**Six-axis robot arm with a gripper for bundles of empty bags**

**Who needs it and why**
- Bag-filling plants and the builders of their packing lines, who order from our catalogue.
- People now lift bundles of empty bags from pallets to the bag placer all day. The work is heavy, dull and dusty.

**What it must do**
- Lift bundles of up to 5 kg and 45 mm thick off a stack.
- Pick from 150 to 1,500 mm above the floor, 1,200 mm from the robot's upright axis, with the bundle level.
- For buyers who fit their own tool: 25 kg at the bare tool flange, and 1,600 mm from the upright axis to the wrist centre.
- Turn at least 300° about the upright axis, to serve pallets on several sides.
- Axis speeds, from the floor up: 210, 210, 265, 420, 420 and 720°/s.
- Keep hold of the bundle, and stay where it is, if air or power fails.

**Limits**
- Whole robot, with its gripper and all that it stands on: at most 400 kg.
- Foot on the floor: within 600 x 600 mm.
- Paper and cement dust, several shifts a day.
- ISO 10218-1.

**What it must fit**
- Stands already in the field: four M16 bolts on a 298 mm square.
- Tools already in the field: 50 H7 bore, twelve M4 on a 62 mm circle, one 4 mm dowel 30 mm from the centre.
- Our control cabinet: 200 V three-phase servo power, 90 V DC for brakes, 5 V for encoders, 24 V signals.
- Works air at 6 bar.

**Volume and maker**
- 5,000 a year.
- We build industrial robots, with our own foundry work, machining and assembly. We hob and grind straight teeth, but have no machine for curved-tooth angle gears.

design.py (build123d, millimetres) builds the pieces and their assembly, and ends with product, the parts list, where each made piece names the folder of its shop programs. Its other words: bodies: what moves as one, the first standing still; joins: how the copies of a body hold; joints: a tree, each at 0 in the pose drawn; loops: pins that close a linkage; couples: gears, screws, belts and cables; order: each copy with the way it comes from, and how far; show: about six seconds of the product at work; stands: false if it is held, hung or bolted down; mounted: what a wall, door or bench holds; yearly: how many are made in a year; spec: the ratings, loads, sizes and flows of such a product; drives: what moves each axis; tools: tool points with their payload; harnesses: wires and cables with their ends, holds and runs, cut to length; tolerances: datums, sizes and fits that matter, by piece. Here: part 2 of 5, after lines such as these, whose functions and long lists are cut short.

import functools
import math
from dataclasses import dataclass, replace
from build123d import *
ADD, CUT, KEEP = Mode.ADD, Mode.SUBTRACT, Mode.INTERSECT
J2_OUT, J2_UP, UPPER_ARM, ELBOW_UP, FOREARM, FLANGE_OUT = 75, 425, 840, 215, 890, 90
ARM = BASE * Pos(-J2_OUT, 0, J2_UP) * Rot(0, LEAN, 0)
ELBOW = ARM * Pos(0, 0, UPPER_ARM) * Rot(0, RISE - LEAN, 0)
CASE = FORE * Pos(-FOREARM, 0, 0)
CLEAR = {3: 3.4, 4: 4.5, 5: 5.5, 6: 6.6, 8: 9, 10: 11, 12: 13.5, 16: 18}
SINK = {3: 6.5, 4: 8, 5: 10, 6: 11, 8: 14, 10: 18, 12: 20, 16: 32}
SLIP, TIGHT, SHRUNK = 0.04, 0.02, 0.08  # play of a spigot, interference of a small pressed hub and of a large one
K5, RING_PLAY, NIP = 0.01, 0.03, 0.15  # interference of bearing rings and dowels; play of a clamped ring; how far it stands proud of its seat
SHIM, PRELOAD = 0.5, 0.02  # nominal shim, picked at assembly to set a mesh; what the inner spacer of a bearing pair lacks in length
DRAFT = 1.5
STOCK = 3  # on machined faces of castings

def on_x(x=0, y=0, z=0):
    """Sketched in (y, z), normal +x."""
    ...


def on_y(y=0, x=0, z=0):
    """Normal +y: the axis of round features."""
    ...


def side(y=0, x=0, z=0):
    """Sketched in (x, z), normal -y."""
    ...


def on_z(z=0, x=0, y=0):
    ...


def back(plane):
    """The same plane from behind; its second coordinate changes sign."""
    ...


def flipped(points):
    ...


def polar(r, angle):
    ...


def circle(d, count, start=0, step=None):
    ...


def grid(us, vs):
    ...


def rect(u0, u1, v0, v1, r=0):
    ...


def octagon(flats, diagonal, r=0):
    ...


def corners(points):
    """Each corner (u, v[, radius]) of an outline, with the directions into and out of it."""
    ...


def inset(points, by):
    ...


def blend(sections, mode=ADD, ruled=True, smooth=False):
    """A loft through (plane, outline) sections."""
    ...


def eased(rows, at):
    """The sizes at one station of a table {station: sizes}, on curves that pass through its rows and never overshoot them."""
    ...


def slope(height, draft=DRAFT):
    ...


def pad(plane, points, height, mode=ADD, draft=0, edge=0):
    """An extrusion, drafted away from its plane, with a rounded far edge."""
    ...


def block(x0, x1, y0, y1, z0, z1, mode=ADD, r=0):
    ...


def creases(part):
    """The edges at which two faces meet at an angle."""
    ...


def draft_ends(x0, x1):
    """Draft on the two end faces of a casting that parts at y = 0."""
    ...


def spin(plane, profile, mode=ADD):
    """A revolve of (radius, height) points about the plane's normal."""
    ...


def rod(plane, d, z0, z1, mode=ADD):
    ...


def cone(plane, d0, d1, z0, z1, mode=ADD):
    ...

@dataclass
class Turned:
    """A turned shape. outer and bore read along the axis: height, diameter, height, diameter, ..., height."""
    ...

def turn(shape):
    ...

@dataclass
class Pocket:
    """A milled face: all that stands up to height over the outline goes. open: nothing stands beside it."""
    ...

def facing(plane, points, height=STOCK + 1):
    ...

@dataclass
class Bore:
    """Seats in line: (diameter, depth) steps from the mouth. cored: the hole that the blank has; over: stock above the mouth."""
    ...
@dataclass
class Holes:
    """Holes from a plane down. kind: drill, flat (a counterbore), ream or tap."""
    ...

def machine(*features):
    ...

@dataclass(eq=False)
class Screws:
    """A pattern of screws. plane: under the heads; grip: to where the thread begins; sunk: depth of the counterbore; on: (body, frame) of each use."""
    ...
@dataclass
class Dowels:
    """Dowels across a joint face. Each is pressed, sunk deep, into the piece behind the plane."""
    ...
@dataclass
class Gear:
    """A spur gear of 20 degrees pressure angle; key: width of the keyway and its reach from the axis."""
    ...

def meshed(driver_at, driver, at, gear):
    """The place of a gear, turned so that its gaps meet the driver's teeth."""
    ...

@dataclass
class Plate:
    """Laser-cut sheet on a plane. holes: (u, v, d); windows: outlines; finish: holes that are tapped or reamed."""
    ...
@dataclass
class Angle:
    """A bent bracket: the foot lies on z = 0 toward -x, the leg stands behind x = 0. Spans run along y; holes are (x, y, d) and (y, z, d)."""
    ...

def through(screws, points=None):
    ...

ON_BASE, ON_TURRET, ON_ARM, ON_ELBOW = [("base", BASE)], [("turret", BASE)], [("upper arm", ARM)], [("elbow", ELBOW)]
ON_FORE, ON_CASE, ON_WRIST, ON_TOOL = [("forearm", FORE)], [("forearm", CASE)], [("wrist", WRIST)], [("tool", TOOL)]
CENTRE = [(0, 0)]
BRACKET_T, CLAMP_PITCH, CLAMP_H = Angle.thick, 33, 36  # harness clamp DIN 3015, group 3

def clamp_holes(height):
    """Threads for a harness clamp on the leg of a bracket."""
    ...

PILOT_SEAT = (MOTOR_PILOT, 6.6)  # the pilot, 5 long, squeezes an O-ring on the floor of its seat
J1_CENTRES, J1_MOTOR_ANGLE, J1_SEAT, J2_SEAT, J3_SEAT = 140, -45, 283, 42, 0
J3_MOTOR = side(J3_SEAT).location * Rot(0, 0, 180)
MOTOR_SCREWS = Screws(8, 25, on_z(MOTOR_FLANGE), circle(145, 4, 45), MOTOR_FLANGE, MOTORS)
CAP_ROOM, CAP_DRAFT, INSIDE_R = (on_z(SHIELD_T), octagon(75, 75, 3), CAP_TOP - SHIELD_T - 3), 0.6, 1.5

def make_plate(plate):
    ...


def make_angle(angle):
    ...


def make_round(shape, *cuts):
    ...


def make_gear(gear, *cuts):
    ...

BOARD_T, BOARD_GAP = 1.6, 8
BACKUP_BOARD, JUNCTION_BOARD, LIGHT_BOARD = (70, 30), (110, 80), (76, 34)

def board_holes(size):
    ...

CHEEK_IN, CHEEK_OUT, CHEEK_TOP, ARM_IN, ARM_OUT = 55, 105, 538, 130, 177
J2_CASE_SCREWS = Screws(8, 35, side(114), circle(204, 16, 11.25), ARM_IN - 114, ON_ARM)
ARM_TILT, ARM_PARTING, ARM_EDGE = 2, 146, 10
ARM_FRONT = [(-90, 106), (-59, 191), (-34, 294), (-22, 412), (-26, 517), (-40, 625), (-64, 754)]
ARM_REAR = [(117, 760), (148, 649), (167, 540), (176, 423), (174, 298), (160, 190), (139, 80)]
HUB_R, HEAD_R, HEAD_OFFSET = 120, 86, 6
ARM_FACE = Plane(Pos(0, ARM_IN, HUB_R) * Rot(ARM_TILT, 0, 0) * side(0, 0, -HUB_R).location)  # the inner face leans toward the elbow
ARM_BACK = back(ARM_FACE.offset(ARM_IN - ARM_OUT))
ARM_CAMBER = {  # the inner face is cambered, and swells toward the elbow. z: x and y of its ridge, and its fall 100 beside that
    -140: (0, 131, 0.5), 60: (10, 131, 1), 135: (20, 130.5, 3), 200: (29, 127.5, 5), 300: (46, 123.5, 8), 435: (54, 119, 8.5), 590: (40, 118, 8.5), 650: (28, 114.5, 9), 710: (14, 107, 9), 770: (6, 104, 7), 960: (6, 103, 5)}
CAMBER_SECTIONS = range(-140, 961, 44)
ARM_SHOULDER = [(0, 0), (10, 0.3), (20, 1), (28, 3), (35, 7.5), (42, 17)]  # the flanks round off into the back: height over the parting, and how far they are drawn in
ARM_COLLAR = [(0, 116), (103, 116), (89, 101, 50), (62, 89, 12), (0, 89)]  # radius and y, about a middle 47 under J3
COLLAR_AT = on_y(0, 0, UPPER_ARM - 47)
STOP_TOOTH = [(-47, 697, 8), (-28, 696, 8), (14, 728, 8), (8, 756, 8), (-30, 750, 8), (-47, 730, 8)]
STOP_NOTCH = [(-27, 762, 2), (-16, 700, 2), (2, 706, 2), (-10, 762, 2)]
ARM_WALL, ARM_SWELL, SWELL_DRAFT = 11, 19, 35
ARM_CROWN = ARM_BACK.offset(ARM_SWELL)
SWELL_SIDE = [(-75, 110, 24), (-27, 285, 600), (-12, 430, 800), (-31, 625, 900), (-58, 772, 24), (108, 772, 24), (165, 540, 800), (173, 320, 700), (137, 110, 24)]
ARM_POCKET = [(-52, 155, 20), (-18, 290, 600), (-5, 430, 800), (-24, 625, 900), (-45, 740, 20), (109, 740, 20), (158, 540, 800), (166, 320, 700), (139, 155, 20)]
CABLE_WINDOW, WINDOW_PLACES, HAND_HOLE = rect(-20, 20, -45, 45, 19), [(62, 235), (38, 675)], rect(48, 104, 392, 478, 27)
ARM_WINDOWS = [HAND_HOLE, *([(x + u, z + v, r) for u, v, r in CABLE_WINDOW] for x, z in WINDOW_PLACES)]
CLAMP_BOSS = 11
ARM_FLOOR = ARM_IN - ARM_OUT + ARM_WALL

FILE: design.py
ARM_CLAMPS = [plane.location * Pos(x, -z) * Rot(0, 0, angle - 90)
              for plane, x, z, angle in ((ARM_CROWN, 50, 146, 12), (ARM_BACK.offset(ARM_FLOOR + CLAMP_BOSS), 76, 435, 0), (ARM_CROWN, 36, 743, 0))]
ARM_CLAMP_SCREWS = Screws(6, 40, on_z(CLAMP_H - 8), grid((0,), (-CLAMP_PITCH / 2, CLAMP_PITCH / 2)), CLAMP_H - 8, [("upper arm", ARM * at) for at in ARM_CLAMPS], 8)
ARM_EARTH = Screws(6, 10, ARM_CROWN, flipped([(100, 146)]), 0, ON_ARM)
HARNESS_THREADS = [*(ARM_CLAMP_SCREWS.moved(at).tapped() for at in ARM_CLAMPS), ARM_EARTH.tapped()]
ARM_TOOLING = Holes(ARM_FACE.offset(7), [(100, 133), (122, 133), (-53, 770), (84, 850)], CLEAR[6], 74, through=True)  # holds the casting on the mill beside both seats
ARM_PADS, ARM_PAD_H = [(124, 323, 83), (126, 532, 103)], 4  # x, z, direction
ARM_PAD = rect(-44, 44, -16, 16, 14)
ARM_HOLE = (64, 610, 56)
J3_AXIS = on_y(0, 0, UPPER_ARM)
J3_BOSS, J3_FACE, J3_WELL = 82, 86, 116
J3_WASHER = (10.5, 20, 2)  # hardened washers spread the load of the heads on the casting
J3_OUTPUT_SCREWS = Screws(10, 45, J3_AXIS.offset(J3_WELL), circle(84, 9), J3_WELL - J3_FACE, ON_ARM)
J3_WASHER_SEATS = [Bore(Plane(J3_OUTPUT_SCREWS.plane.location * Pos(*at)), [(J3_WASHER[1] + 2, J3_WASHER[2])], over=STOCK + 1) for at in J3_OUTPUT_SCREWS.points]
HUB_PAD, HEAD_PAD = 188, 160
HUB_PLUGS = [Screws(16, 16, plane, CENTRE, 0, ON_ARM, sunk, "Plug") for plane, sunk in ((on_y(HUB_PAD), 0), (J3_AXIS.offset(J3_WELL), 4))]
# Each stop is a urethane ring on a hardened pin, whose thick foot stands in a bored pocket; the screw only keeps it in. Pin and ring are changed after a crash
STOP_D, STOP_FOOT, STOP_DEPTH, STOP_SEAT, BUFFER_W, BUFFER_DS = 24, 40, 36, 11, 20, (44, 70)
STOP_PIN = Turned((-STOP_DEPTH, STOP_FOOT - SLIP, 0, STOP_D + 2, 1, STOP_D, BUFFER_W - 2), (-STOP_DEPTH, CLEAR[6], BUFFER_W - 2), edge=1)
STOP_SINK = Holes(on_z(BUFFER_W - 2), CENTRE, SINK[6], BUFFER_W - 2 - STOP_SEAT, "flat")
BUFFER_AT = side(ARM_IN - 2, 17, 164)
J3_BUFFER_R, J3_STOPS, BUFFER_TRACK = 116, (-57, 227), 102  # the J3 buffer's circle, its ends seen from the arm, and the floor of its way
BUFFER_SCREW = Screws(6, 60, BUFFER_AT.offset(STOP_SEAT), CENTRE, STOP_SEAT + STOP_DEPTH, ON_ARM, BUFFER_W - STOP_SEAT)
LOOP_BRACKET = Angle(64, (-26, 26), 112, (-26, 26), [(-55, y, CLEAR[6]) for y in (-14, 14)], finish=[clamp_holes(96)])
LOOP_BRACKETS = [Plane((0, HUB_PAD, -CLAMP_H / 2), (0, 0, 1), (0, 1, 0)).location, Plane((0, HEAD_PAD, UPPER_ARM + CLAMP_H / 2), (0, 0, -1), (0, 1, 0)).location]
LOOP_SCREWS = Screws(6, 16, on_z(BRACKET_T), [h[:2] for h in LOOP_BRACKET.foot_holes], BRACKET_T, [("upper arm", ARM * at) for at in LOOP_BRACKETS])
ARM_COVER_SCREWS = Screws(5, 10, ARM_CROWN.offset(2), flipped(grid((41, 111), (392, 478))), 2, ON_ARM, kind="Button screw")
ARM_COVER_THREADS = ARM_COVER_SCREWS.tapped(ARM_WALL)
ARM_COVER = Plate(ARM_CROWN, flipped(rect(32, 120, 382, 488, 9)), 2, through(ARM_COVER_SCREWS))
ARM_CUTS = [
    facing(side(ARM_IN), rect(-125, 150, -125, HUB_R), 5), Bore(side(ARM_IN), [(186, 34)]), J2_CASE_SCREWS.tapped(),
    Pocket(on_y(ARM_IN - 1), rect(-30, 30, HUB_R - 1.5, HUB_R + 23, 11), 58),  # the gate is milled off
    Pocket(BUFFER_AT, rect(-26, 26, -26, 26, 11), 2), Bore(BUFFER_AT, [(STOP_FOOT, STOP_DEPTH)]), BUFFER_SCREW.tapped(),
    facing(back(J3_AXIS.offset(J3_BOSS)), rect(-78, 78, -78, 78)), Bore(back(J3_AXIS.offset(J3_BOSS)), [(118, J3_FACE - J3_BOSS)]),
    facing(on_y(HUB_PAD), rect(-40, 40, -30, 95), 8), facing(J3_AXIS.offset(HEAD_PAD), rect(-40, 40, -95, -50)), J3_WASHER_SEATS, J3_OUTPUT_SCREWS.clear(start=J3_WASHER[2]),
    [LOOP_SCREWS.moved(at).tapped() for at in LOOP_BRACKETS], HUB_PLUGS[0].tapped(24), HUB_PLUGS[1].clear()[0], HUB_PLUGS[1].tapped(J3_WELL - J3_FACE)]
ARM_PAD_THREADS = Holes(ARM_FACE.offset(ARM_PAD_H), [(x + u, z + v) for x, z, way in ARM_PADS for u, v in circle(50, 2, way)], 8, 14, "tap", pilot=80)


def arm_outline(y, by):
    """The side view of the upper arm at y, drawn in by the draft."""
    spots = [polar(HUB_R, 162), *ARM_FRONT, *[(HEAD_OFFSET + u, UPPER_ARM + v) for u, v in (polar(HEAD_R, a) for a in (192, 102, 12))], *ARM_REAR, polar(HUB_R, -11), polar(HUB_R, -105)]
    ways = {0: 72, 8: 102, 9: 12, 10: -78, 18: -101, 19: 165}
    along = [Vector(*polar(1, ways[k])) if k in ways else (a + b).normalized() for k, (_, a, b, _) in enumerate(corners(spots))]
    at = [Vector(*s) + Vector(t.Y, -t.X) * by for s, t in zip(spots, along)]
    return side(y) * Wire([Edge.make_spline(at[:9], [along[0], along[8]]), Edge.make_three_point_arc(*at[8:11]),
                           Edge.make_spline(at[10:19], [along[10], along[18]]), Edge.make_three_point_arc(at[18], at[19], at[0])])


def arm_camber(depth=0):
    """Takes off all that stands before the cambered face, or before a depth under it."""
    def section(z):
        ridge, y, fall = eased(ARM_CAMBER, z)
        line = [Vector(x, y + depth + fall * ((x - ridge) / 100) ** 2, z) for x in (-160, 20, 200)]
        return Wire([Edge.make_spline(line, parameters=[0, 1, 2]), *Wire.make_polygon([line[-1], (200, 60, z), (-160, 60, z), line[0]], close=False).edges()])
    add(Solid.make_loft([section(z) for z in CAMBER_SECTIONS]), mode=CUT, clean=False)


def arm_collar():
    """The collar under the elbow, with the notched lug that the J3 buffer meets."""
    with BuildPart() as p:
        spin(COLLAR_AT, ARM_COLLAR)
        add(Solid.make_loft([arm_outline(y, by) for y, by in ((122, 5), (84, 22))]), mode=KEEP)
        pad(side(114), STOP_TOOTH, 30, draft=9, edge=2)
        pad(side(83), STOP_NOTCH, -13, CUT, draft=24)
        ends = [polar(J3_BUFFER_R, angle) for angle in J3_STOPS]
        floor = side(BUFFER_TRACK, 0, UPPER_ARM)
        for x, z in ends:
            cone(Plane(floor.location * Pos(x, z)), BUFFER_DS[1], BUFFER_DS[1] + 2, 0, 22, CUT)
        pad(floor.offset(22), [(0, -20), (2 * ends[0][0], 2 * ends[0][1]), (200, 200), (-200, 200), (2 * ends[1][0], 2 * ends[1][1])], -22, CUT, draft=2)
    return p.part


@functools.cache
def arm_skin():
    with BuildPart() as p:
        add(Solid.make_loft([arm_outline(ARM_PARTING + y, slope(y)) for y in (-56, 0)], True))
        arm_camber()
        fillet([e for e in creases(p.part) if e.bounding_box().max.Y < ARM_PARTING - 5], ARM_EDGE)
        add(Solid.make_loft([arm_outline(ARM_PARTING + y, by) for y, by in ARM_SHOULDER]), clean=False)
        pad(ARM_BACK, rect(-300, 300, -1000, 200), 60, CUT)
        pad(ARM_BACK.offset(-1), flipped(SWELL_SIDE), ARM_SWELL + 1, draft=SWELL_DRAFT)
        cone(on_y(), 2 * HUB_R - 17, 2 * HUB_R - 15, ARM_IN - STOCK, ARM_PARTING - 2)
        add(arm_collar(), clean=False)
        cone(J3_AXIS, 144, 152, J3_BOSS - STOCK, 114)
        cone(BUFFER_AT, 52, 48, -8, 1.8)
        for x, z, way in ARM_PADS:
            blend([(Plane(ARM_FACE.location * Pos(x, z, ARM_PAD_H - depth) * Rot(0, 0, way)), inset(ARM_PAD, by)) for depth, by in ((21, 0), (0, 5))])
        pad(on_y(ARM_OUT - 2), rect(-32, 32, -22, 88, 12), HUB_PAD + STOCK - ARM_OUT + 2, draft=5)
        pad(J3_AXIS.offset(148), rect(-26, 26, -81, -60, 6), HEAD_PAD + STOCK - 148, draft=3)
    return p.part


@functools.cache
def arm_rooms():
    """The hollow of the box with its windows, and the well of the J3 screws."""
    roof = ARM_SWELL - ARM_WALL
    with BuildPart() as pocket:
        blend([(ARM_BACK.offset(y), inset(flipped(ARM_POCKET), by)) for y, by in ((ARM_FLOOR - 10, 3), (roof - 19, 0), (roof, 13.5))])
        arm_camber(ARM_WALL)
        for window in ARM_WINDOWS:
            pad(ARM_CROWN.offset(1), flipped(window), -ARM_WALL - 2, draft=4)
        cone(back(BUFFER_AT), 72, 66, 5, 64, CUT)
        pad(Plane(ARM_CLAMPS[1]).offset(-CLAMP_BOSS - 4), rect(-19, 19, -29, 29, 8), CLAMP_BOSS + 4, CUT, draft=8)
        cone(on_y(0, *ARM_HOLE[:2]), ARM_HOLE[2] - 1, ARM_HOLE[2] + 1, 100, 135)
    with BuildPart() as well:
        cone(J3_AXIS, 112, 117, J3_WELL + 2, 170)
    return pocket.part, well.part


def make_upper_arm():
    with BuildPart() as p:
        add(arm_skin(), clean=False)
        add(arm_rooms(), mode=CUT, clean=False)
        machine(*ARM_CUTS, ARM_COVER_THREADS, ARM_PAD_THREADS, ARM_TOOLING, HARNESS_THREADS)
    return p.part


def make_stop_pin():
    return make_round(STOP_PIN, STOP_SINK)


def make_buffer(d):
    return make_round(Turned((0, d, BUFFER_W), (0, STOP_D - 0.4, BUFFER_W), edge=1.5))


def make_edge_trim():
    """It lines a cable window, and stands over both of its rims."""
    with BuildPart() as p:
        pad(on_z(), inset(CABLE_WINDOW, -4), 2, edge=1)
        pad(on_z(), inset(CABLE_WINDOW, -0.1), -ARM_WALL, draft=4)
        pad(on_z(-ARM_WALL), CABLE_WINDOW, -2)
        pad(on_z(2), inset(CABLE_WINDOW, 3), -ARM_WALL - 4, CUT)
        fillet([edge for k in (0, -1) for edge in p.faces().sort_by(Axis.Z)[k].inner_wires()[0].edges()], 2.5)
    return p.part


def make_arm_cover():
    return make_plate(ARM_COVER)


def make_loop_bracket():
    return make_angle(LOOP_BRACKET)


# ---------------------------------------------------------------- wrist motors and their spur stages
SMALL_PINION = Gear(1, 17, -26, -16, 8 + SLIP, key=(2, 5))
SMALL_WHEEL = Gear(1, 27, -26, -16, 10 + SLIP, (20, -38), (3, 6.4))
J4_WHEEL = replace(SMALL_WHEEL, teeth=39)
WRIST_CENTRES, J4_CENTRES = ((SMALL_PINION.teeth + wheel.teeth) / 2 for wheel in (SMALL_WHEEL, J4_WHEEL))
SMALL_PLATE_T, SMALL_SEAT, GEAR_POCKET = 8, [(50, 4.6), (22, 8)], 22
J4_SEAT, J4_PINION_X, J4_OFFSET = 78, -160, 22
WRIST_SEAT, J5_SEAT, PINION_Y, J5_OFFSET = 223, 388, 86, 24
J6_PINION_Y, J6_OFFSET, J6_MOTOR_Y = 89, -16, 68  # the J6 set lies a storey above the J5 set, so that its pinion's shank passes over the teeth of the J5 ring gear
# Hypoid gears are drawn to their pitch cones: the teeth stand one module above these, and their roots lie 1.25 below
HYPOID_TEETH = ((2, 64, 2.25), (2, 60, 2), (2, 48, 1.5))  # pinion, wheel, module
HYPOID_CONES = ((69, 86, 18, 17), (165, 186, 21, 17), (188, 205, 13, 15))  # heel and toe from the motor's flange, pitch diameter at the heel, shank
CONE_DROP, MESH_PLAY, PINION_WAY = 1, 0.1, 26  # from heel to toe; between two pitch cones; the bore that a pinion's teeth pass
MOTOR_Y, STAGE_RISE = PINION_Y - polar(WRIST_CENTRES, 30)[0], polar(WRIST_CENTRES, 30)[1]
SHAFT_Z, J6_MOTOR_Z = J5_OFFSET + STAGE_RISE, J6_OFFSET - math.sqrt(WRIST_CENTRES ** 2 - (J6_PINION_Y - J6_MOTOR_Y) ** 2)


def hanging(y):
    return Plane((J4_PINION_X, y, J4_SEAT), (-1, 0, 0), (0, 0, -1)).location


def lying(x, y, z):
    return Plane((x, y, z), (0, -1, 0), (1, 0, 0)).location


J4_MOTOR, J5_MOTOR, J6_MOTOR = hanging(J4_CENTRES - J4_OFFSET), lying(J5_SEAT, MOTOR_Y, SHAFT_Z - WRIST_CENTRES), lying(WRIST_SEAT, J6_MOTOR_Y, J6_MOTOR_Z)
SMALL_MOTORS = [("elbow", ELBOW * J4_MOTOR), ("forearm", CASE * J5_MOTOR), ("forearm", CASE * J6_MOTOR)]
SHAFT_AT = CASE * lying(WRIST_SEAT, MOTOR_Y, SHAFT_Z)
SHAFT_REAR = SHAFT_AT * Pos(0, 0, J5_SEAT - WRIST_SEAT)
SMALL_ROTORS = [ELBOW * J4_MOTOR, meshed(SHAFT_REAR, SMALL_WHEEL, CASE * J5_MOTOR, SMALL_PINION), CASE * J6_MOTOR]
PINIONS = [meshed(ELBOW * J4_MOTOR, SMALL_PINION, ELBOW * hanging(-J4_OFFSET), J4_WHEEL),
           meshed(SHAFT_AT, SMALL_PINION, CASE * lying(WRIST_SEAT, PINION_Y, J5_OFFSET), SMALL_WHEEL),
           meshed(CASE * J6_MOTOR, SMALL_PINION, CASE * lying(WRIST_SEAT, J6_PINION_Y, J6_OFFSET), SMALL_WHEEL)]
FIRST_BEARING, SHORT_SPACER, LONG_SPACER = -47, 4, 96
PINION_D, PINION_SEAT, PINION_W, LOCK_THREAD = 15, 32, 9, 34  # two angular-contact bearings 7002 B, back to back
SPANS = (SHORT_SPACER, LONG_SPACER, LONG_SPACER)
PINION_BEARINGS = [at * Pos(0, 0, z) for at, span in zip(PINIONS, SPANS) for z in (FIRST_BEARING - span - PINION_W, FIRST_BEARING)]
LOCK_RING = Turned((FIRST_BEARING + PINION_W, PINION_SEAT - 0.5, -34.5, LOCK_THREAD, -30), (FIRST_BEARING + PINION_W, 25, -30), edge=0.3)
SMALL_SCREWS = Screws(5, 12, on_z(6), circle(70, 4, 45), 6, [SMALL_MOTORS[0], SMALL_MOTORS[2]])  # 60 flange, 50 pilot
J5_MOTOR_SCREWS = Screws(5, 25, on_z(6), SMALL_SCREWS.points, 6 + SMALL_PLATE_T, [SMALL_MOTORS[1]])
SHAFT_LENGTH = J5_SEAT - WRIST_SEAT
DRIVE_SHAFT = Turned((-26, 8, -16, 10 + K5, 0, 13, SHAFT_LENGTH - 45.5, 10 + K5, SHAFT_LENGTH - 16), edge=0.3)
KEYS = [(2, 8, 2.8, -21), (3, 16, 3.2, SHAFT_LENGTH - 27)]  # DIN 6885: width, length, floor, place along the shaft
KEY_SEATS = [Pocket(on_x(floor, 0, z), rect(-w / 2, w / 2, -length / 2, length / 2, w / 2), w) for w, length, floor, z in KEYS]


def pinion_seat(at, span, beyond=46):
    """The lock ring's thread and the seats of a hypoid pinion's two bearings, from the floor of the gear pocket."""
    floor = Plane(at).offset(-SMALL_PLATE_T - GEAR_POCKET)
    return [Bore(floor, [(PINION_SEAT, span + 2 * PINION_W + 8 + SHIM), (PINION_WAY, span + beyond)], over=0.5), Holes(floor, CENTRE, LOCK_THREAD, 7, "tap")]


def make_small_stator():
    with BuildPart() as p:
        pad(on_z(), octagon(60, 80, 2), 6)
        pad(on_z(6), octagon(60, 60, 2), 64)
        turn(Turned((-3, 50 - SLIP, 1)))
        rod(Plane.XY, 12.2, -3, 8, CUT)
        rod(Plane.XY, 31, 8, 70, CUT)
        machine(SMALL_SCREWS.clear())
    return p.part


def make_small_rotor():
    with BuildPart() as p:
        turn(Turned((-26, 8, -16, 12, 10, 30, 66, 8, 110), edge=0.3))
        block(2, 4.8, -1, 1, -25, -17)
    return p.part


def make_small_brake():
    with BuildPart() as p:
        pad(on_z(70), octagon(60, 60, 2), 28)
        rod(Plane.XY, 8.2, 70, 98, CUT)
    return p.part


def make_small_encoder():
    with BuildPart() as p:
        pad(on_z(98), octagon(52, 58, 3), 22, edge=2)
        rod(Plane.XY, 8.2, 98, 112, CUT)
    return p.part


def make_small_pinion():
    return make_gear(SMALL_PINION)


def make_small_wheel():
    return make_gear(SMALL_WHEEL)


def make_j4_wheel():
    return make_gear(J4_WHEEL)


def make_hypoid_pinion(span, heel, toe, d, shank):
    collar = FIRST_BEARING - span - PINION_W
    with BuildPart() as p:
        turn(Turned((collar - 3, 20, collar, PINION_D + K5, -38.5, 10, -16.5, 8, -10), edge=0.3))
        spin(Plane.XY, [(0, -toe), (d / 2 - CONE_DROP, -toe), (d / 2, -heel), (shank / 2, 3 - heel), (shank / 2, collar - 5.2, 2), (9.7, collar - 3), (0, collar - 3)])
        add([Pos(0, 0, -SHAFT_LENGTH) * seat for seat in KEY_SEATS[1].solids()], mode=CUT)
    return p.part


def tooth_band(n, axis_y, inner, outer, foot):
    """The pitch cone of the wheel that meets pinion n, on the J5 axis."""
    pitch = axis_y - HYPOID_CONES[n][2] / 2 - MESH_PLAY
    spin(on_y(), [(inner, foot), (outer, foot), (outer, pitch), (inner, pitch + CONE_DROP)])


def spacer(length, outer, stock=0):
    """stock: what is ground off each face."""
    d, bore, end = (PINION_SEAT - 0.1, 27, length) if outer else (21, PINION_D + 0.1, length - PRELOAD)
    return Turned((-stock, d, end + stock), (-stock, bore, end + stock), edge=0.3 + stock)


def make_short_inner_spacer():
    return make_round(spacer(SHORT_SPACER, False))


def make_short_outer_spacer():
    return make_round(spacer(SHORT_SPACER, True))


def make_long_inner_spacer():
    return make_round(spacer(LONG_SPACER, False))


def make_long_outer_spacer():
    return make_round(spacer(LONG_SPACER, True))


def make_drive_shaft():
    return make_round(DRIVE_SHAFT, KEY_SEATS)


def make_key(seat):
    with BuildPart() as p:
        add(seat.solids())
    return p.part


# ---------------------------------------------------------------- elbow housing, J3 and J4 drives
ELBOW_FRONT, NECK_FRONT, ELBOW_REAR, ELBOW_HALF, COVER_SEAT, DRUM_D, DRUM_END, SHELF, CROWN = -250, -245, -85, 70, -90, 196, 80, 100, 336
BAY_TOP, BAY_HALF, BAY_REAR, BAY_LOW = J4_SEAT + SMALL_PLATE_T, 56, -108, -50
J4_AXIS = on_x(0, 0, ELBOW_UP)
BARREL = {  # x: radii about J4 at every 15 degrees, from the crown down to the neck
    ELBOW_FRONT - 6: (84, 84, 84, 84, 84, 84, 84, 84, 84, 84, 84, 84, 84),
    -240: (92, 91, 89, 87, 86, 86, 86, 86, 87, 89, 93, 93, 93),
    -208: (107, 105, 96, 90, 88, 87, 87, 88, 92, 102, 108, 100, 100),
    -174: (125, 124, 108, 95, 90, 88, 88, 89, 93, 103, 108, 100, 100),
    -122: (125, 124, 109, 96, 91, 88, 88, 89, 93, 103, 108, 100, 100),
    ELBOW_REAR + 5: (113, 109, 100, 92, 89, 88, 88, 89, 92, 101, 106, 100, 100)}
BARREL_SECTIONS = range(ELBOW_FRONT - 6, ELBOW_REAR + 6, 16)
BARREL_WEDGE = [(-20, [(-244, 293, 2), (-98, 301, 4), (-90, 250, 4), (-184, 250, 4)]), (-54, [(-240, 292, 2), (-112, 300, 4), (-91, 251, 4), (-183, 251, 4)]),
                (-83, [(-194, 265, 2), (-124, 268, 3), (-96, 252, 3), (-180, 252, 3)])]  # y, outline
ELBOW_SIDE = [(ELBOW_FRONT, 200), (ELBOW_FRONT, 31), (-175, BAY_LOW - STOCK, 6), (-92, BAY_LOW - STOCK, 6), (ELBOW_REAR + 5, 60), (ELBOW_REAR + 5, 200)]
NECK_PLAN = rect(NECK_FRONT - 3, 0, -ELBOW_HALF - 1, ELBOW_HALF + 1, 16)
DRUM_SIDE = [(-124, BAY_LOW + 1), (DRUM_D / 2, -158, DRUM_D / 2), (DRUM_D / 2, SHELF + STOCK, DRUM_D / 2), (-74, SHELF + STOCK, 20), (-100, 140), (-124, 140)]
GUARD_WALL, GUARD_PLAN = 12, [(-126, 10), (-126, -66), (-96, -72, 40), (-14, -74, 70), (26, COVER_SEAT, 24), (62, COVER_SEAT, 10), (68, 10)]
SEAT_FLARE = [(-46, 22), (-62, 11), (-74, 5), (-84, 2.5), (COVER_SEAT - STOCK, 1.5)]  # y, and how far the seat of a cover spreads there

COVER_BASE = [(-208, 243, 8), (-100, 265, 8), (-88, 150, 8), (-88, 98, 8), (-128, 57, 8), (-229, 70, 8), (-246, 155, 8)]
COVER_CROWN = [(-204, 196, 8), (-148, 222, 8), (-92, 138, 8), (-92, 100, 8), (-136, 62, 8), (-200, 72, 8), (-204, 122, 8)]
COVER_DEPTH, SHELL_WALL = 72, 3
SIDE_PANEL = [(-243, 44, 5), (-172, -44, 5), (-116, -44, 5), (-116, 44, 5)]
J3_CASE_SCREWS = Screws(6, 25, on_y(70), circle(147, 16, 11.25), 12, ON_ELBOW)
J3_CASE = Turned((24, 133 - SLIP, 58, 159, 70, 133, 78), (24, 118.2, 78), on_y())
J3_OUTPUT = Turned((25, 118 - SLIP, J3_FACE), (25, 46, J3_FACE), J3_AXIS)
TUBE_REAR, J4_BEARING, J4_BORE, J4_BEARING_W, SLEEVE_D, SLEEVE_BORE, THROUGH_D, THROUGH_BORE = -283, 150, 88, 22, 86, 82, 56, 50
J4_SPIGOT = 3  # forearm and ring gear are piloted in the bearing, the seal ring in the bearing's seat
TUBE_END, J4_SHOULDER = ELBOW_FRONT + J4_SPIGOT, ELBOW_FRONT + J4_BEARING_W
J4_RING_SCREWS = Screws(6, 45, back(J4_AXIS.offset(-261)), circle(136, 12, 15), 33, ON_ELBOW, 20)
J4_GEAR_SCREWS = Screws(5, 70, on_x(-190), circle(100, 12, 15), 60, ON_FORE, 20)
SLEEVE_SCREWS = Screws(4, 55, on_x(-132.5), circle(94, 3, 90), 47.5, ON_FORE, 4.5)
J4_TOOLING = Holes(back(J4_AXIS.offset(J4_SHOULDER)), circle(130, 6), CLEAR[6], 21, through=True)  # holds the casting on the mill
J3_TOOLING = Holes(side(-1), [polar(88, angle) for angle in (-25, 25, 105, 215)], CLEAR[6], DRUM_END + 5, through=True)  # likewise
CHAMBER_SCREWS = Screws(4, 12, J4_AXIS.offset(ELBOW_REAR + 4), circle(168, 8, 22.5), 4, ON_ELBOW)
J4_PLATE_SCREWS = Screws(5, 16, back(on_z(J4_SEAT, J4_PINION_X)), grid((-37, 37), (-36, 36)), SMALL_PLATE_T, ON_ELBOW)
J4_PLATE_DOWELS = Dowels(4, back(on_z(BAY_TOP, J4_PINION_X)), [(-36, 20), (36, -20)], 5)
BAY_SCREWS = Screws(4, 8, back(on_z(BAY_LOW - 2)), grid((-156, -118), (-62.5, 62.5)), 2, ON_ELBOW, kind="Button screw")
ELBOW_COVER_SCREWS = Screws(5, 12, side(COVER_SEAT - SHELL_WALL), [(-196, 227), (-110, 114), (-210, 86)], SHELL_WALL, ON_ELBOW, COVER_DEPTH)
SIDE_PANEL_SCREWS = Screws(5, 12, side(COVER_SEAT - 3), [(-222, 32), (-126, 34), (-166, -34)], 3, ON_ELBOW)
SHELF_SCREWS = Screws(6, 16, on_z(SHELF + BRACKET_T), grid((-42, -12), (14, 44)), BRACKET_T, ON_ELBOW)
STRAP_SCREWS = Screws(6, 16, back(on_x(NECK_FRONT - BRACKET_T)), flipped([(20, 102), (46, 102)]), BRACKET_T, ON_ELBOW)
ELBOW_PLUGS = [Screws(8, 8, Plane(J4_AXIS.offset(-207).location * Rot(0, 0, 29) * on_y(97.5).location * Rot(-16, -22, 0)), CENTRE, 0, ON_ELBOW, kind="Plug"),
               Screws(8, 8, back(on_x(NECK_FRONT + 9, -68, 124)), CENTRE, 0, ON_ELBOW, 12, "Plug")]
J4_FILLER_WAY = ELBOW_PLUGS[0].tapped(pilot=30)
J4_SUMP = [(-74, 117, 6), (-46, 117, 6), (-20, 150), (-66, 190), (-74, 150, 20)]  # cored under the gear chamber, down to the drain plug
J3_FILLER = Screws(8, 8, on_x(DRUM_D / 2, 14), CENTRE, 0, ON_ELBOW, kind="Plug")
J3_GREASE_WAY = J3_FILLER.tapped(pilot=68)
J3_BUFFER_AT = on_y(DRUM_END, *polar(J3_BUFFER_R, 135))  # it meets the lug of the upper arm 2 degrees past either limit of J3
J3_BUFFER_SCREW = replace(BUFFER_SCREW, plane=J3_BUFFER_AT.offset(STOP_SEAT), on=ON_ELBOW)
CABLE_PORT, SPARE_PORT, BLANK_PORTS = (-110, 160), (-140, -12), [(-182, 22), (-152, 24)]
PORT_SLOT = rect(-10, 10, -13, 29, 8.5)  # it passes the plugs of the wrist harness
BAY_SEAT = facing(back(on_z(BAY_TOP, J4_PINION_X)), rect(-48, 48, -50, 50))
CROWN_SEAT = facing(on_z(CROWN), rect(-192, -96, -40, 40), 7)
ELBOW_CUTS = [
    Pocket(J3_BUFFER_AT, rect(-34, 34, -34, 34, 30), 9), Bore(J3_BUFFER_AT, [(STOP_FOOT, STOP_DEPTH)]), J3_BUFFER_SCREW.tapped(),
    Bore(on_y(DRUM_END - 1), [(162, 21), (133, 51)], 120), Bore(on_y(28), [(133, 6), (64, 32)], over=0.5, through=True), J3_CASE_SCREWS.tapped(),
    Bore(side(J3_SEAT), [PILOT_SEAT]), MOTOR_SCREWS.moved(J3_MOTOR).tapped(),
    facing(side(COVER_SEAT), rect(-248, -114, -46, 52)), facing(side(COVER_SEAT), rect(-252, -84, 52, 270)), ELBOW_COVER_SCREWS.tapped(), SIDE_PANEL_SCREWS.tapped(),
    Pocket(side(COVER_SEAT + 58, *CABLE_PORT), PORT_SLOT, 58), Holes(side(COVER_SEAT), [SPARE_PORT], 30, 36, "flat"), Holes(side(COVER_SEAT), BLANK_PORTS, 24, 36, "flat"),
    facing(back(on_x(ELBOW_FRONT)), flipped(rect(-95, 95, 120, 310))), Pocket(back(on_x(NECK_FRONT)), flipped(rect(2, 80, 62, 117, 6.5)), 3), Bore(back(J4_AXIS.offset(ELBOW_FRONT)), [(J4_BEARING + RING_PLAY, J4_BEARING_W), (118, 42)], 108, through=True),
    J4_RING_SCREWS.tapped(), J4_TOOLING, STRAP_SCREWS.tapped(), ELBOW_PLUGS[1].clear()[0], ELBOW_PLUGS[1].tapped(pilot=33),
    Bore(J4_AXIS.offset(ELBOW_REAR + 1), [(200, 1)], 140, over=14), Bore(J4_AXIS.offset(ELBOW_REAR), [(156, 51)], 146), CHAMBER_SCREWS.tapped(),
    Pocket(back(on_z(BAY_LOW)), rect(-190, -111, -84, 84, 11), STOCK + 1), BAY_SCREWS.tapped(),
    [Holes(back(on_z(BAY_TOP, J4_PINION_X, y)), CENTRE, d, GEAR_POCKET, "flat") for y, d in ((J4_CENTRES - J4_OFFSET, 22), (-J4_OFFSET, 44))],
    pinion_seat(hanging(-J4_OFFSET), SHORT_SPACER), J4_PLATE_SCREWS.tapped(), J4_PLATE_DOWELS.seats(),
    Pocket(on_z(SHELF), rect(-56, 36, -12, 94, 11), 12), SHELF_SCREWS.tapped(), Holes(on_z(CROWN), grid((-168, -124), (-18, 18)), 8, 16, "tap")]


@functools.cache
def elbow_skin():
    with BuildPart() as guard:  # shields the J3 motor from below
        pad(side(), DRUM_SIDE, 110, draft=1.1)
        pad(side(), inset(DRUM_SIDE, GUARD_WALL), 110, CUT, draft=-1.1)
        pad(on_z(-120), GUARD_PLAN, 76.5, KEEP)
    with BuildPart() as p:
        for way in (1, -1):
            pad(side(), ELBOW_SIDE, way * ELBOW_HALF, draft=1.1)
        pad(on_z(-100), NECK_PLAN, 400, KEEP)
        for plan, spread in ((COVER_BASE, 1), (SIDE_PANEL, 0.5)):
            blend([(side(y), inset(plan, -by * spread)) for y, by in SEAT_FLARE[spread < 1:]], ruled=False)
        draft_ends(NECK_FRONT - 2.5, 0)
        blend([(J4_AXIS.offset(x), [polar(eased(BARREL, x)[abs(k)], 90 + 15 * k) for k in range(-12, 12)]) for x in BARREL_SECTIONS], ruled=False, smooth=True)
        for way in (1, -1):
            blend([(side(way * y), outline) for y, outline in BARREL_WEDGE])
        pad(side(-76), rect(ELBOW_FRONT - 12, -204, ELBOW_UP - 13, ELBOW_UP + 13, 6), 13.5, draft=10, edge=2)  # pad of the J4 zero mark
        draft_ends(ELBOW_FRONT - STOCK - 0.3, ELBOW_REAR + STOCK + 0.3)
        pad(side(), DRUM_SIDE, -ELBOW_HALF + 1, draft=1.1)
        cone(on_y(), DRUM_D - 4, DRUM_D - 5, ELBOW_HALF - 4, DRUM_END - 1)
        cone(J3_BUFFER_AT, 64, 60, -DRUM_END, STOCK)
        add(guard.part, clean=False)
    return p.part


@functools.cache
def elbow_rooms():
    """The J4 gear and cable chambers, and the bay of the J4 motor."""
    with BuildPart() as chamber:
        spin(J4_AXIS, [(0, -290), (55, -290), (55, -208), (75, -208, 5), (75, -50), (0, -50)])
        pad(on_x(-206), J4_SUMP, 18)
    with BuildPart() as bay:
        pad(side(BAY_HALF), rect(-260, BAY_REAR, -60, BAY_TOP + 3, 4), 2 * BAY_HALF)
        pad(on_z(BAY_TOP - STOCK, J4_PINION_X), rect(-45, 45, -46, 46, 16), 10, CUT)
    return chamber.part, bay.part


def make_elbow_housing():
    with BuildPart() as p:
        add(elbow_skin(), clean=False)
        add(elbow_rooms(), mode=CUT, clean=False)
        machine(CROWN_SEAT, *ELBOW_CUTS, BAY_SEAT, J3_GREASE_WAY, J4_FILLER_WAY, J3_TOOLING)
    return p.part


def cover_body(wall=0):
    """The elbow cover's outside, or the room within a wall."""
    with BuildPart() as p:
        blend([(side(COVER_SEAT - depth), inset(outline, by)) for outline, depth, by in (
            (COVER_BASE, 0, wall), (COVER_BASE, 10 - wall / 3, wall + 0.5), (COVER_CROWN, COVER_DEPTH - 2 - 0.8 * wall, 0.9 * wall), (COVER_CROWN, COVER_DEPTH - wall, 3 + wall / 2))])
        for x, z in ELBOW_COVER_SCREWS.points * bool(wall):
            cone(side(COVER_SEAT, x, z), 14.5, 17.3, -1, COVER_DEPTH, CUT)
            well = p.faces().filter_by(GeomType.CONE).sort_by_distance((x, COVER_SEAT - 20, z))[0]
            fillet([e for e in well.edges() if e.geom_type != GeomType.LINE and e.bounding_box().min.Y < COVER_SEAT - 1], INSIDE_R)
    return p.part


def cable_arch(x0, x1):
    return [(x0, COVER_SEAT - 26, 8), (x1, COVER_SEAT - 26, 8), (x1 + 1, COVER_SEAT + 2), (x0 - 1, COVER_SEAT + 2)]


def cover_room():
    with BuildPart() as p:
        pad(on_z(50), cable_arch(-186, -150), 24)  # cable entry
        pad(on_z(64), cable_arch(-116, -94), 36)  # way out to the J3 motor's plug
        add(cover_body(), mode=KEEP)
        add(cover_body(SHELL_WALL))
    return p.part


def cover_skin():
    with BuildPart() as p:
        add(cover_body())
        for x, z in ELBOW_COVER_SCREWS.points:
            spin(side(COVER_SEAT, x, z), [(0, 0), (CLEAR[5] / 2, 0), (CLEAR[5] / 2, SHELL_WALL), (5, SHELL_WALL), (6.3, COVER_DEPTH + 1), (0, COVER_DEPTH + 1)], CUT)
    return p.part


def make_elbow_cover():
    with BuildPart() as p:
        add(cover_skin())
        add(cover_room(), mode=CUT)
    return p.part


J4_PLATE = (on_z(J4_SEAT, J4_PINION_X), rect(-45, 45, -51, 51, 10), SMALL_PLATE_T)
J4_PLATE_CUTS = [Bore(Plane(J4_MOTOR), SMALL_SEAT, through=True), SMALL_SCREWS.moved(J4_MOTOR).tapped(SMALL_PLATE_T), J4_PLATE_SCREWS.clear(), J4_PLATE_DOWELS.through(SMALL_PLATE_T)]
BAY_COVER_X = -184
BAY_COVER_AT = Pos(BAY_COVER_X, 0, BAY_LOW - 2) * Rot(0, 0, 180)
BAY_COVER = Angle(71, (-68, 68), 102, (-68, 68), [(BAY_COVER_X - x, y, CLEAR[4]) for x, y in BAY_SCREWS.points], [(40, 60, 12.5)], thick=2, radius=3, bend=48)
SEAL_TRACK, SEAL_SEAT = 110, 122  # the front lip seal of J4
SEAL_RING = Turned((TUBE_REAR + 2, 156, -266, 161, ELBOW_FRONT - NIP, J4_BEARING - K5, TUBE_END), (TUBE_REAR + 2, SEAL_SEAT, -273, 116, TUBE_END), J4_AXIS, 1)
SEAL_RING_HOLES = J4_RING_SCREWS.clear(14)
J4_OUTER = Turned((TUBE_END, J4_BEARING, J4_SHOULDER), (TUBE_END, 114.2, J4_SHOULDER), J4_AXIS)
J4_INNER = Turned((ELBOW_FRONT, 114, J4_SHOULDER), (ELBOW_FRONT, J4_BORE, J4_SHOULDER), on_x())
J4_SHIM = (J4_BORE + 0.2, 112, SHIM, through(J4_GEAR_SCREWS))
J4_RING_GEAR = Turned((J4_SHOULDER - J4_SPIGOT, J4_BORE - TIGHT, J4_SHOULDER + SHIM, 112, -204, 118, -186, 144, J4_PINION_X - 9.5),
                      (J4_SHOULDER - J4_SPIGOT, SLEEVE_BORE, -184, SLEEVE_D, -180, 112, J4_PINION_X - 9.5), on_x())
SLEEVE = Turned((-183, SLEEVE_D - SLIP, -180, 103, -136, 140, -128), (-183, SLEEVE_BORE, -128), on_x())
PIPE_FRONT, PIPE_REAR = -380, ELBOW_REAR + 12
# The pipe slides into the forearm with the wrist harness taped to it; the tip of a screw from outside pins it
PIPE_SCREW = Screws(6, 14, on_y(39.5, -291), CENTRE, 0, ON_FORE, 43)
PIPE_SCREW_WAY, PIPE_HOLE = [PIPE_SCREW.clear()[0], PIPE_SCREW.tapped(12)], Holes(PIPE_SCREW.plane.offset(-11.5), CENTRE, 6.2, 4, through=True)
THROUGH_PIPE = Turned((PIPE_FRONT, 55, -300, THROUGH_D - SLIP, TUBE_END, THROUGH_D + 1, TUBE_END + 3, 55, PIPE_REAR), (PIPE_FRONT, THROUGH_BORE, PIPE_REAR), on_x(), 1)
# The tool conduit ends in a sleeve that glides in the pipe between two rings, and so pays out what the bent wrist needs
CONDUIT_D, CONDUIT_TRAVEL, GLIDE_LENGTH, PIPE_RING_W = 39, 140, 40, 10
GLIDE_PLAY, PIPE_RING_BORE = 1, 45  # the nylon sleeve has room to swell in the drawn bore
GLIDE_REAR = PIPE_REAR - PIPE_RING_W
PIPE_RINGS = [on_x(x).location for x in (GLIDE_REAR - GLIDE_LENGTH - CONDUIT_TRAVEL - PIPE_RING_W, GLIDE_REAR)]
CONDUIT_SLEEVE = Turned(*((GLIDE_REAR - GLIDE_LENGTH, d, GLIDE_REAR) for d in (THROUGH_BORE - GLIDE_PLAY, CONDUIT_D)), on_x())
CHAMBER_COVER = Turned((ELBOW_REAR - 3, 155.8, ELBOW_REAR, 178, ELBOW_REAR + 4, 90, ELBOW_REAR + 9), (ELBOW_REAR - 3, 58, ELBOW_REAR + 1, 70, ELBOW_REAR + 9), J4_AXIS)
ELBOW_CLAMP = Plane((NECK_FRONT - BRACKET_T, 128, 88), (0, *polar(1, -55)), (-1, 0, 0)).location
AIR_OUTLET = BAY_COVER_AT * BAY_COVER.leg_plane.location * Pos(*BAY_COVER.leg_holes[0][:2], BAY_COVER.thick) * Rot(0, 0, 90)
ELBOW_STRAP = Plate(on_x(NECK_FRONT - BRACKET_T), [(8, 113, 4), (8, 88, 4), (112, 58, 8), (160, 92, 8), (144, 116, 8)], BRACKET_T,
                    through(STRAP_SCREWS, flipped(STRAP_SCREWS.points)), finish=[Holes(Plane(ELBOW_CLAMP * Rot(0, 0, 90)), clamp_holes(0).points, 6, BRACKET_T, "tap", True)])
SPARE_SOCKET, *BLANK_SOCKETS = (side(COVER_SEAT - 3, *port).location for port in (SPARE_PORT, *BLANK_PORTS))
ELBOW_PANEL = Plate(side(COVER_SEAT), SIDE_PANEL, 3, [*through(SIDE_PANEL_SCREWS), (*SPARE_PORT, 16.5), *((*port, 12.5) for port in BLANK_PORTS)])


def make_j4_motor_plate():
    with BuildPart() as p:
        pad(*J4_PLATE)
        machine(*J4_PLATE_CUTS)
    return p.part


def make_bay_cover():
    return make_angle(BAY_COVER)


def make_seal_ring():
    return make_round(SEAL_RING, SEAL_RING_HOLES)


def make_cable_sleeve():
    return make_round(SLEEVE, SLEEVE_SCREWS.clear())


def make_j4_shim():
    return make_shim(*J4_SHIM)


def make_through_pipe():
    return make_round(THROUGH_PIPE, PIPE_HOLE)


def make_chamber_cover():
    return make_round(CHAMBER_COVER, CHAMBER_SCREWS.clear())


def make_elbow_strap():
    return make_plate(ELBOW_STRAP)


def make_elbow_panel():
    return make_plate(ELBOW_PANEL)


# ---------------------------------------------------------------- junction box and valve block
BOX_X, BOX_SIZE, BOX_DEPTH, LID_DEPTH, GLAND_BORE, IO_CABLE_D = 20, (152, 142), 78, 14, 6.4, 5
BOX_AT = side(-93, BOX_X + BOX_SIZE[0] / 2, 183).location
VALVE_AT = Pos(BOX_X - BRACKET_T, -168, 152)
BOX_BRACKET_AT = Pos(BOX_X, 0, SHELF)
BOX_SCREWS = Screws(5, 16, back(on_x(BOX_X - BRACKET_T)), flipped(grid((-155, -110), (142,))), BRACKET_T, ON_ELBOW)
VALVE_SCREWS = Screws(5, 16, on_x(BOX_X), grid((-72,), (180, 250)), BRACKET_T, ON_ELBOW)
BOX_BRACKET = Angle(72, (-170, 56), 170, (-170, -58), [(x - BOX_X, y, CLEAR[6]) for x, y in SHELF_SCREWS.points],
                    [(y, z - SHELF, CLEAR[5]) for y, z in flipped(BOX_SCREWS.points) + VALVE_SCREWS.points])
LID_SCREWS = Screws(5, 20, on_z(BOX_DEPTH + 9), grid((-54, 54), (-51, 51)), 9, [("elbow", ELBOW * BOX_AT)], 8)
JUNCTION_AT = BOX_AT * Pos(0, 0, 8 + BOARD_GAP)
JUNCTION_SCREWS = Screws(3, 16, on_z(BOARD_T), board_holes(JUNCTION_BOARD), BOARD_T + BOARD_GAP, [("elbow", ELBOW * JUNCTION_AT)])
GLANDS = [Plane((x, way * BOX_SIZE[1] / 2, z), (1, 0, 0), (0, way, 0)) for x, way, z in ((-32, 1, 48), (-36, -1, 54), (0, -1, 54))]
GLAND_COPIES = ["Gland-1", "Small gland-1", "Gland-2"]
BOX_THREADS = [LID_SCREWS.tapped(), BOX_SCREWS.moved(BOX_AT.inverse()).tapped(), Holes(on_z(8), JUNCTION_SCREWS.points, 3, 7.2, "flat")]
VALVE_SLICES = [-58, -42, -26, -10]
VALVE_BUTTONS = [*grid(VALVE_SLICES, (76,)), (VALVE_SLICES[0], 51)]  # an override on each valve, turned either way, and the terminal's test button
CHECK_VALVE_AT, CHECK_VALVE_OUT = back(on_z(8, -58, 64)), 14
INLET_THREAD = Holes(CHECK_VALVE_AT, CENTRE, 10, 10, "tap")


def make_box_bracket():
    return make_angle(BOX_BRACKET)


def box_outline(by=0):
    return inset(rect(-BOX_SIZE[0] / 2, BOX_SIZE[0] / 2, -BOX_SIZE[1] / 2, BOX_SIZE[1] / 2, 6), by)


def make_junction_box():
    with BuildPart() as p:
        pad(on_z(), box_outline(), BOX_DEPTH)
        pad(on_z(8), box_outline(5), BOX_DEPTH, CUT)
        for x, y in LID_SCREWS.points:
            rod(on_z(0, x, y), 12, 8, BOX_DEPTH)
        block(-72, -58, -50, -32, 8, BOX_DEPTH - 6)  # boss of the blind fixing holes
        for gland in GLANDS:
            rod(gland, 16, -6, 0, CUT)
        machine(BOX_THREADS)
    return p.part


def make_junction_lid():
    with BuildPart() as p:
        pad(on_z(BOX_DEPTH), box_outline(1), 1.5)
        pad(on_z(BOX_DEPTH + 1.5), box_outline(), LID_DEPTH - 1.5, edge=3)
        pad(on_z(BOX_DEPTH), box_outline(5), LID_DEPTH - 3, CUT)
        for x, y in LID_SCREWS.points:
            turn(Turned((BOX_DEPTH, 19, BOX_DEPTH + LID_DEPTH + 2), plane=on_z(0, x, y), edge=1))
        machine(LID_SCREWS.clear())
    return p.part


def make_valve_manifold():
    with BuildPart() as p:
        block(-70, 0, 54, 112, 8, 140, r=3)
        machine(VALVE_SCREWS.moved(VALVE_AT.inverse()).tapped(), INLET_THREAD, Holes(back(on_x(-70)), flipped([(72, 133), (104, 126)]), 5, 6))
    return p.part


def make_valve():
    with BuildPart() as p:
        pad(on_x(-7.8), [(8, 0, 2), (54, 0), (54, 140), (38, 140, 2), (12, 128, 2), (10, 98), (0, 92, 2), (0, 40, 2)], 15.6)
    return p.part


def make_check_valve():
    with BuildPart() as p:
        turn(Turned((-7, 10, 0, 14, CHECK_VALVE_OUT), (-7, 5, CHECK_VALVE_OUT)))
        pad(on_z(), hexagon(15), 6)
        rod(on_x(0, 0, 10), 5, -10, -6)
    return p.part


# ---------------------------------------------------------------- forearm
TUBE_FRONT, TUBE_WALL, PARTITION = WRIST_SEAT - FOREARM, 7, 22
# x, half height, reach toward the open side, reach of the motor bulge, its corner radius
TUBE = [(TUBE_REAR, 76, 76, 77, 73), (-302, 76, 76, 82, 66), (-352, 75, 76, 108, 30), (-560, 70, 73, 109, 24), (-625, 69, 72, 109, 10), (TUBE_FRONT - STOCK, 68, 71, 109, 9)]
MOUTH = [(TUBE_FRONT - 30, PARTITION), (-660, PARTITION, 12), (-622, -14, 70), (-604, -90), (TUBE_FRONT - 30, -90)]
MOTOR_BAY_SECTION = rect(35, 100, -55, 56, 9)
CASE_BACK = 112
WRIST_FLANGE = rect(PARTITION, CASE_BACK, -66, 66, 8)
CASE_REAR = WRIST_SEAT - SMALL_PLATE_T
WRIST_SCREWS = Screws(6, 35, back(on_x(200)), [*grid((28.5,), (-54, -18, 18, 54)), *grid((101,), (-58, 58))], WRIST_SEAT - 200, ON_CASE, 4)
WRIST_DOWELS = Dowels(5, on_x(CASE_REAR), grid((40,), (-60.5, 60.5)), 8)
CABLE_WAY = polar(34.5, -90)
CABLE_SLOT = Holes(on_x(TUBE_END), grid((0,), (-33.5, -28)), 17, 56, "flat")  # open to the pipe's bore, so that the plugs pass
# The partition runs on to a bulkhead at the through pipe, and shuts the wrist motors in a room of their own; a hatch leads to their plugs
BULKHEAD, HATCH_FACE, HATCH = PIPE_FRONT - 3.5, 111, rect(-570, -372, -41, 41, 14)
INNER_WALL = [(-572, PARTITION), (-526, PARTITION), (-480, 26.5), (BULKHEAD - TUBE_WALL, 26.5), (BULKHEAD - TUBE_WALL, -90), (BULKHEAD, -90),
              (BULKHEAD, 26.5 + TUBE_WALL), (-480, 26.5 + TUBE_WALL), (-526, PARTITION + TUBE_WALL), (-572, PARTITION + TUBE_WALL)]
HATCH_SCREWS = Screws(4, 8, on_y(HATCH_FACE + 2), grid((-564, -471, -378), (-47, 47)), 2, ON_FORE, kind="Button screw")
HATCH_COVER = Plate(on_y(HATCH_FACE), rect(-581, -361, -53, 53, 12), 2, through(HATCH_SCREWS))
FOREARM_PAD = [(-540, -66), (-528, -75.5, 3), (-392, -75.5, 3), (-380, -66)]
FOREARM_PAD_THREADS = Holes(back(on_z(-74.5, -460, 70)), grid((-42, 42), (0,)), 5, 4.5, "tap")
FOREARM_CUTS = [
    facing(back(on_x(TUBE_FRONT)), rect(18, 112, -70, 70)), WRIST_SCREWS.moved(Pos(-FOREARM, 0, 0)).tapped(), replace(WRIST_DOWELS, plane=on_x(TUBE_FRONT)).blind(9),
    facing(on_x(TUBE_END), rect(-62, 62, -62, 62)), Bore(on_x(TUBE_END), [(THROUGH_D, 55)], 46, through=True), J4_GEAR_SCREWS.tapped(),
    CABLE_SLOT, PIPE_SCREW_WAY, facing(on_y(HATCH_FACE), inset(HATCH_COVER.points, -4)), HATCH_SCREWS.tapped(11)]


def tube_section(x, high, near, far, r, wall=0):
    rise = slope(far, 1.2)
    points = [(0, -high), (far, rise - high, r), (far, high - rise, r), (0, high), (-near, high - 1.5, min(high, near) - 3), (-near, 1.5 - high, min(high, near) - 3)]
    return on_x(x), inset(points, wall) if wall else points


@functools.cache
def forearm_skin():
    with BuildPart() as p:
        blend([tube_section(*row) for row in TUBE])
        rod(on_x(), SEAL_TRACK, TUBE_REAR - 1, ELBOW_FRONT)
        rod(on_x(), J4_BORE - SLIP, ELBOW_FRONT, TUBE_END + STOCK)
        pad(side(-68), rect(-345, TUBE_REAR - 2, -14, 14, 5), 14, draft=12)  # pad of the J4 zero mark
        pad(on_y(HATCH_FACE - 7), inset(HATCH_COVER.points, -1.5), 7 + STOCK, draft=10)
        for height in (-84, 12):  # pad for a user's equipment
            pad(side(), FOREARM_PAD, height, draft=1.2)
    return p.part


@functools.cache
def forearm_room():
    with BuildPart() as p:
        blend([tube_section(*row, TUBE_WALL) for row in [*TUBE[1:-1], (TUBE_FRONT - 30, *TUBE[-1][1:])]])
        block(TUBE_FRONT - 40, -572, PARTITION, 120, -80, 80, CUT)
        pad(on_z(-80), INNER_WALL, 160, CUT)
        rod(on_x(), THROUGH_BORE, BULKHEAD - TUBE_WALL - 1, BULKHEAD + 1)
        pad(on_x(TUBE_FRONT - 30), MOTOR_BAY_SECTION, 140)
        pad(on_z(-80), MOUTH, 160)
        pad(on_y(HATCH_FACE + STOCK), HATCH, -20)
    return p.part


def make_forearm():
    with BuildPart() as p:
        add(forearm_skin())
        add(forearm_room(), mode=CUT)
        machine(*FOREARM_CUTS, FOREARM_PAD_THREADS)
    return p.part


def make_hatch_cover():
    return make_plate(HATCH_COVER)


# The wrist motors' plate, the carrier of the J5 drive shaft and its lid
CARRIER_REAR, CARRIER_HEAD = J5_SEAT - SMALL_PLATE_T, 352
CARRIER_SCREWS = Screws(4, 12, back(on_x(CASE_REAR + 4.5, MOTOR_Y, SHAFT_Z)), grid((-22, 22), (-9, 11)), 3.5, ON_CASE, 4.5)
CARRIER_DOWELS, LID_DOWELS = (Dowels(4, plane, grid((-22, 22), (0,)), 5) for plane in (back(on_x(WRIST_SEAT, MOTOR_Y, SHAFT_Z - 1)), on_x(CARRIER_REAR, MOTOR_Y, 46)))
WRIST_PLATE = (on_x(CASE_REAR), WRIST_FLANGE, SMALL_PLATE_T)
WRIST_PLATE_CUTS = [Bore(Plane(J6_MOTOR), SMALL_SEAT, through=True), SMALL_SCREWS.moved(J6_MOTOR).tapped(SMALL_PLATE_T), Bore(on_x(WRIST_SEAT, MOTOR_Y, SHAFT_Z), [(22, 6), (19.5, 8)], through=True),
                    WRIST_DOWELS.through(SMALL_PLATE_T), replace(CARRIER_DOWELS.blind(SMALL_PLATE_T), through=True), WRIST_SCREWS.clear(start=CASE_REAR - 200), CARRIER_SCREWS.clear()]
CARRIER_SECTION = rect(MOTOR_Y - 30, MOTOR_Y + 30, -17, 54, 7)
CARRIER_SIDE = [(WRIST_SEAT - STOCK, 20), (CARRIER_HEAD, 20, 10.5), (CARRIER_HEAD, -17, 2), (CARRIER_REAR + STOCK, -17), (CARRIER_REAR + STOCK, 52.5), (WRIST_SEAT - STOCK, 52.5)]
CARRIER_W = 58
CARRIER_CUTS = [facing(on_x(CARRIER_REAR, MOTOR_Y), rect(-31, 31, -19, 55)), facing(back(on_x(WRIST_SEAT, MOTOR_Y, 36)), rect(-31, 31, -19, 19)),
                Pocket(on_x(CARRIER_REAR - 20, MOTOR_Y), rect(-15.5, 15.5, 1, SHAFT_Z + 15.5, 12), 20),
                Bore(on_x(CARRIER_REAR - 20, MOTOR_Y, SHAFT_Z), [(22 + SLIP, 19)], over=0.5), J5_MOTOR_SCREWS.moved(J5_MOTOR).tapped(),
                Holes(back(on_x(WRIST_SEAT, MOTOR_Y, SHAFT_Z)), CENTRE, 23, 118, "flat"), CARRIER_SCREWS.tapped(), CARRIER_DOWELS.seats(), LID_DOWELS.seats()]
CARRIER_LID = (on_x(CARRIER_REAR), CARRIER_SECTION, SMALL_PLATE_T)
CARRIER_LID_CUTS = [Bore(Plane(J5_MOTOR), SMALL_SEAT, through=True), J5_MOTOR_SCREWS.moved(J5_MOTOR).clear(start=6), LID_DOWELS.through(SMALL_PLATE_T)]


def make_milled(blank, *cuts):
    with BuildPart() as p:
        pad(*blank)
        machine(*cuts)
    return p.part


def make_wrist_motor_plate():
    return make_milled(WRIST_PLATE, *WRIST_PLATE_CUTS)


def carrier_skin():
    with BuildPart() as p:
        for way in (1, -1):
            pad(side(MOTOR_Y), CARRIER_SIDE, way * CARRIER_W / 2, draft=DRAFT)
    return p.part


def make_shaft_carrier():
    with BuildPart() as p:
        add(carrier_skin())
        machine(*CARRIER_CUTS)
    return p.part


def make_carrier_lid():
    return make_milled(CARRIER_LID, *CARRIER_LID_CUTS)


# ---------------------------------------------------------------- wrist case and J5
CASE_R, CASE_IN, CASE_PARTING, CASE_OUT, CASE_OPENING, J5_BEARING = 76, 50, 78, 108, 88, 135
J5_SHOULDER, J5_BEARING_W, RING_FACE = 56, 12, 58  # the bearing goes in from the open side with its hub and ring gear, stands out of its seat, and pilots the clamp ring
J5_CLAMPED = J5_SHOULDER + J5_BEARING_W
CASE_SIDE = [(-CASE_R, -41, 70), (-30, -85, 36), (204, -65), (204, 58), (116, 52, 200), (-20, 83, 30), (-CASE_R, 36, 72)]
CASE_TAPER = [(CASE_PARTING, 0), (86, 1.2), (94, 4.7), (103, 11.3), (CASE_BACK - 0.5, 20)]  # y, and how far the flank is drawn in there
WRIST_COVER_SCREWS = Screws(4, 12, on_y(CASE_OUT + 4), circle(98, 6, -5), 4, ON_CASE, kind="Button screw")
CLAMP_RING_SCREWS = Screws(3, 35, on_y(RING_FACE + 30), circle(143, 11, 40, 28), 30, ON_CASE, CASE_BACK - RING_FACE - 30)
# Oil runs from the filler in the cover through one gallery to the spur gears, and through a second to the side plug
CASE_PLUG = Screws(8, 8, side(45, 122, -12), CENTRE, 0, ON_CASE, 3, "Plug")
OIL_GALLERIES = [Holes(on_x(CASE_REAR - GEAR_POCKET), [(74.5, 2.5)], 10, 132, through=True), Holes(on_x(CASE_REAR - GEAR_POCKET), [(63, CASE_PLUG.plane.origin.Z)], 10, 74)]
WRIST_GEAR_ROOM = [(54, -38, 9), (106.5, -33, 17), (106.5, 40, 17), (54, 50, 9)]
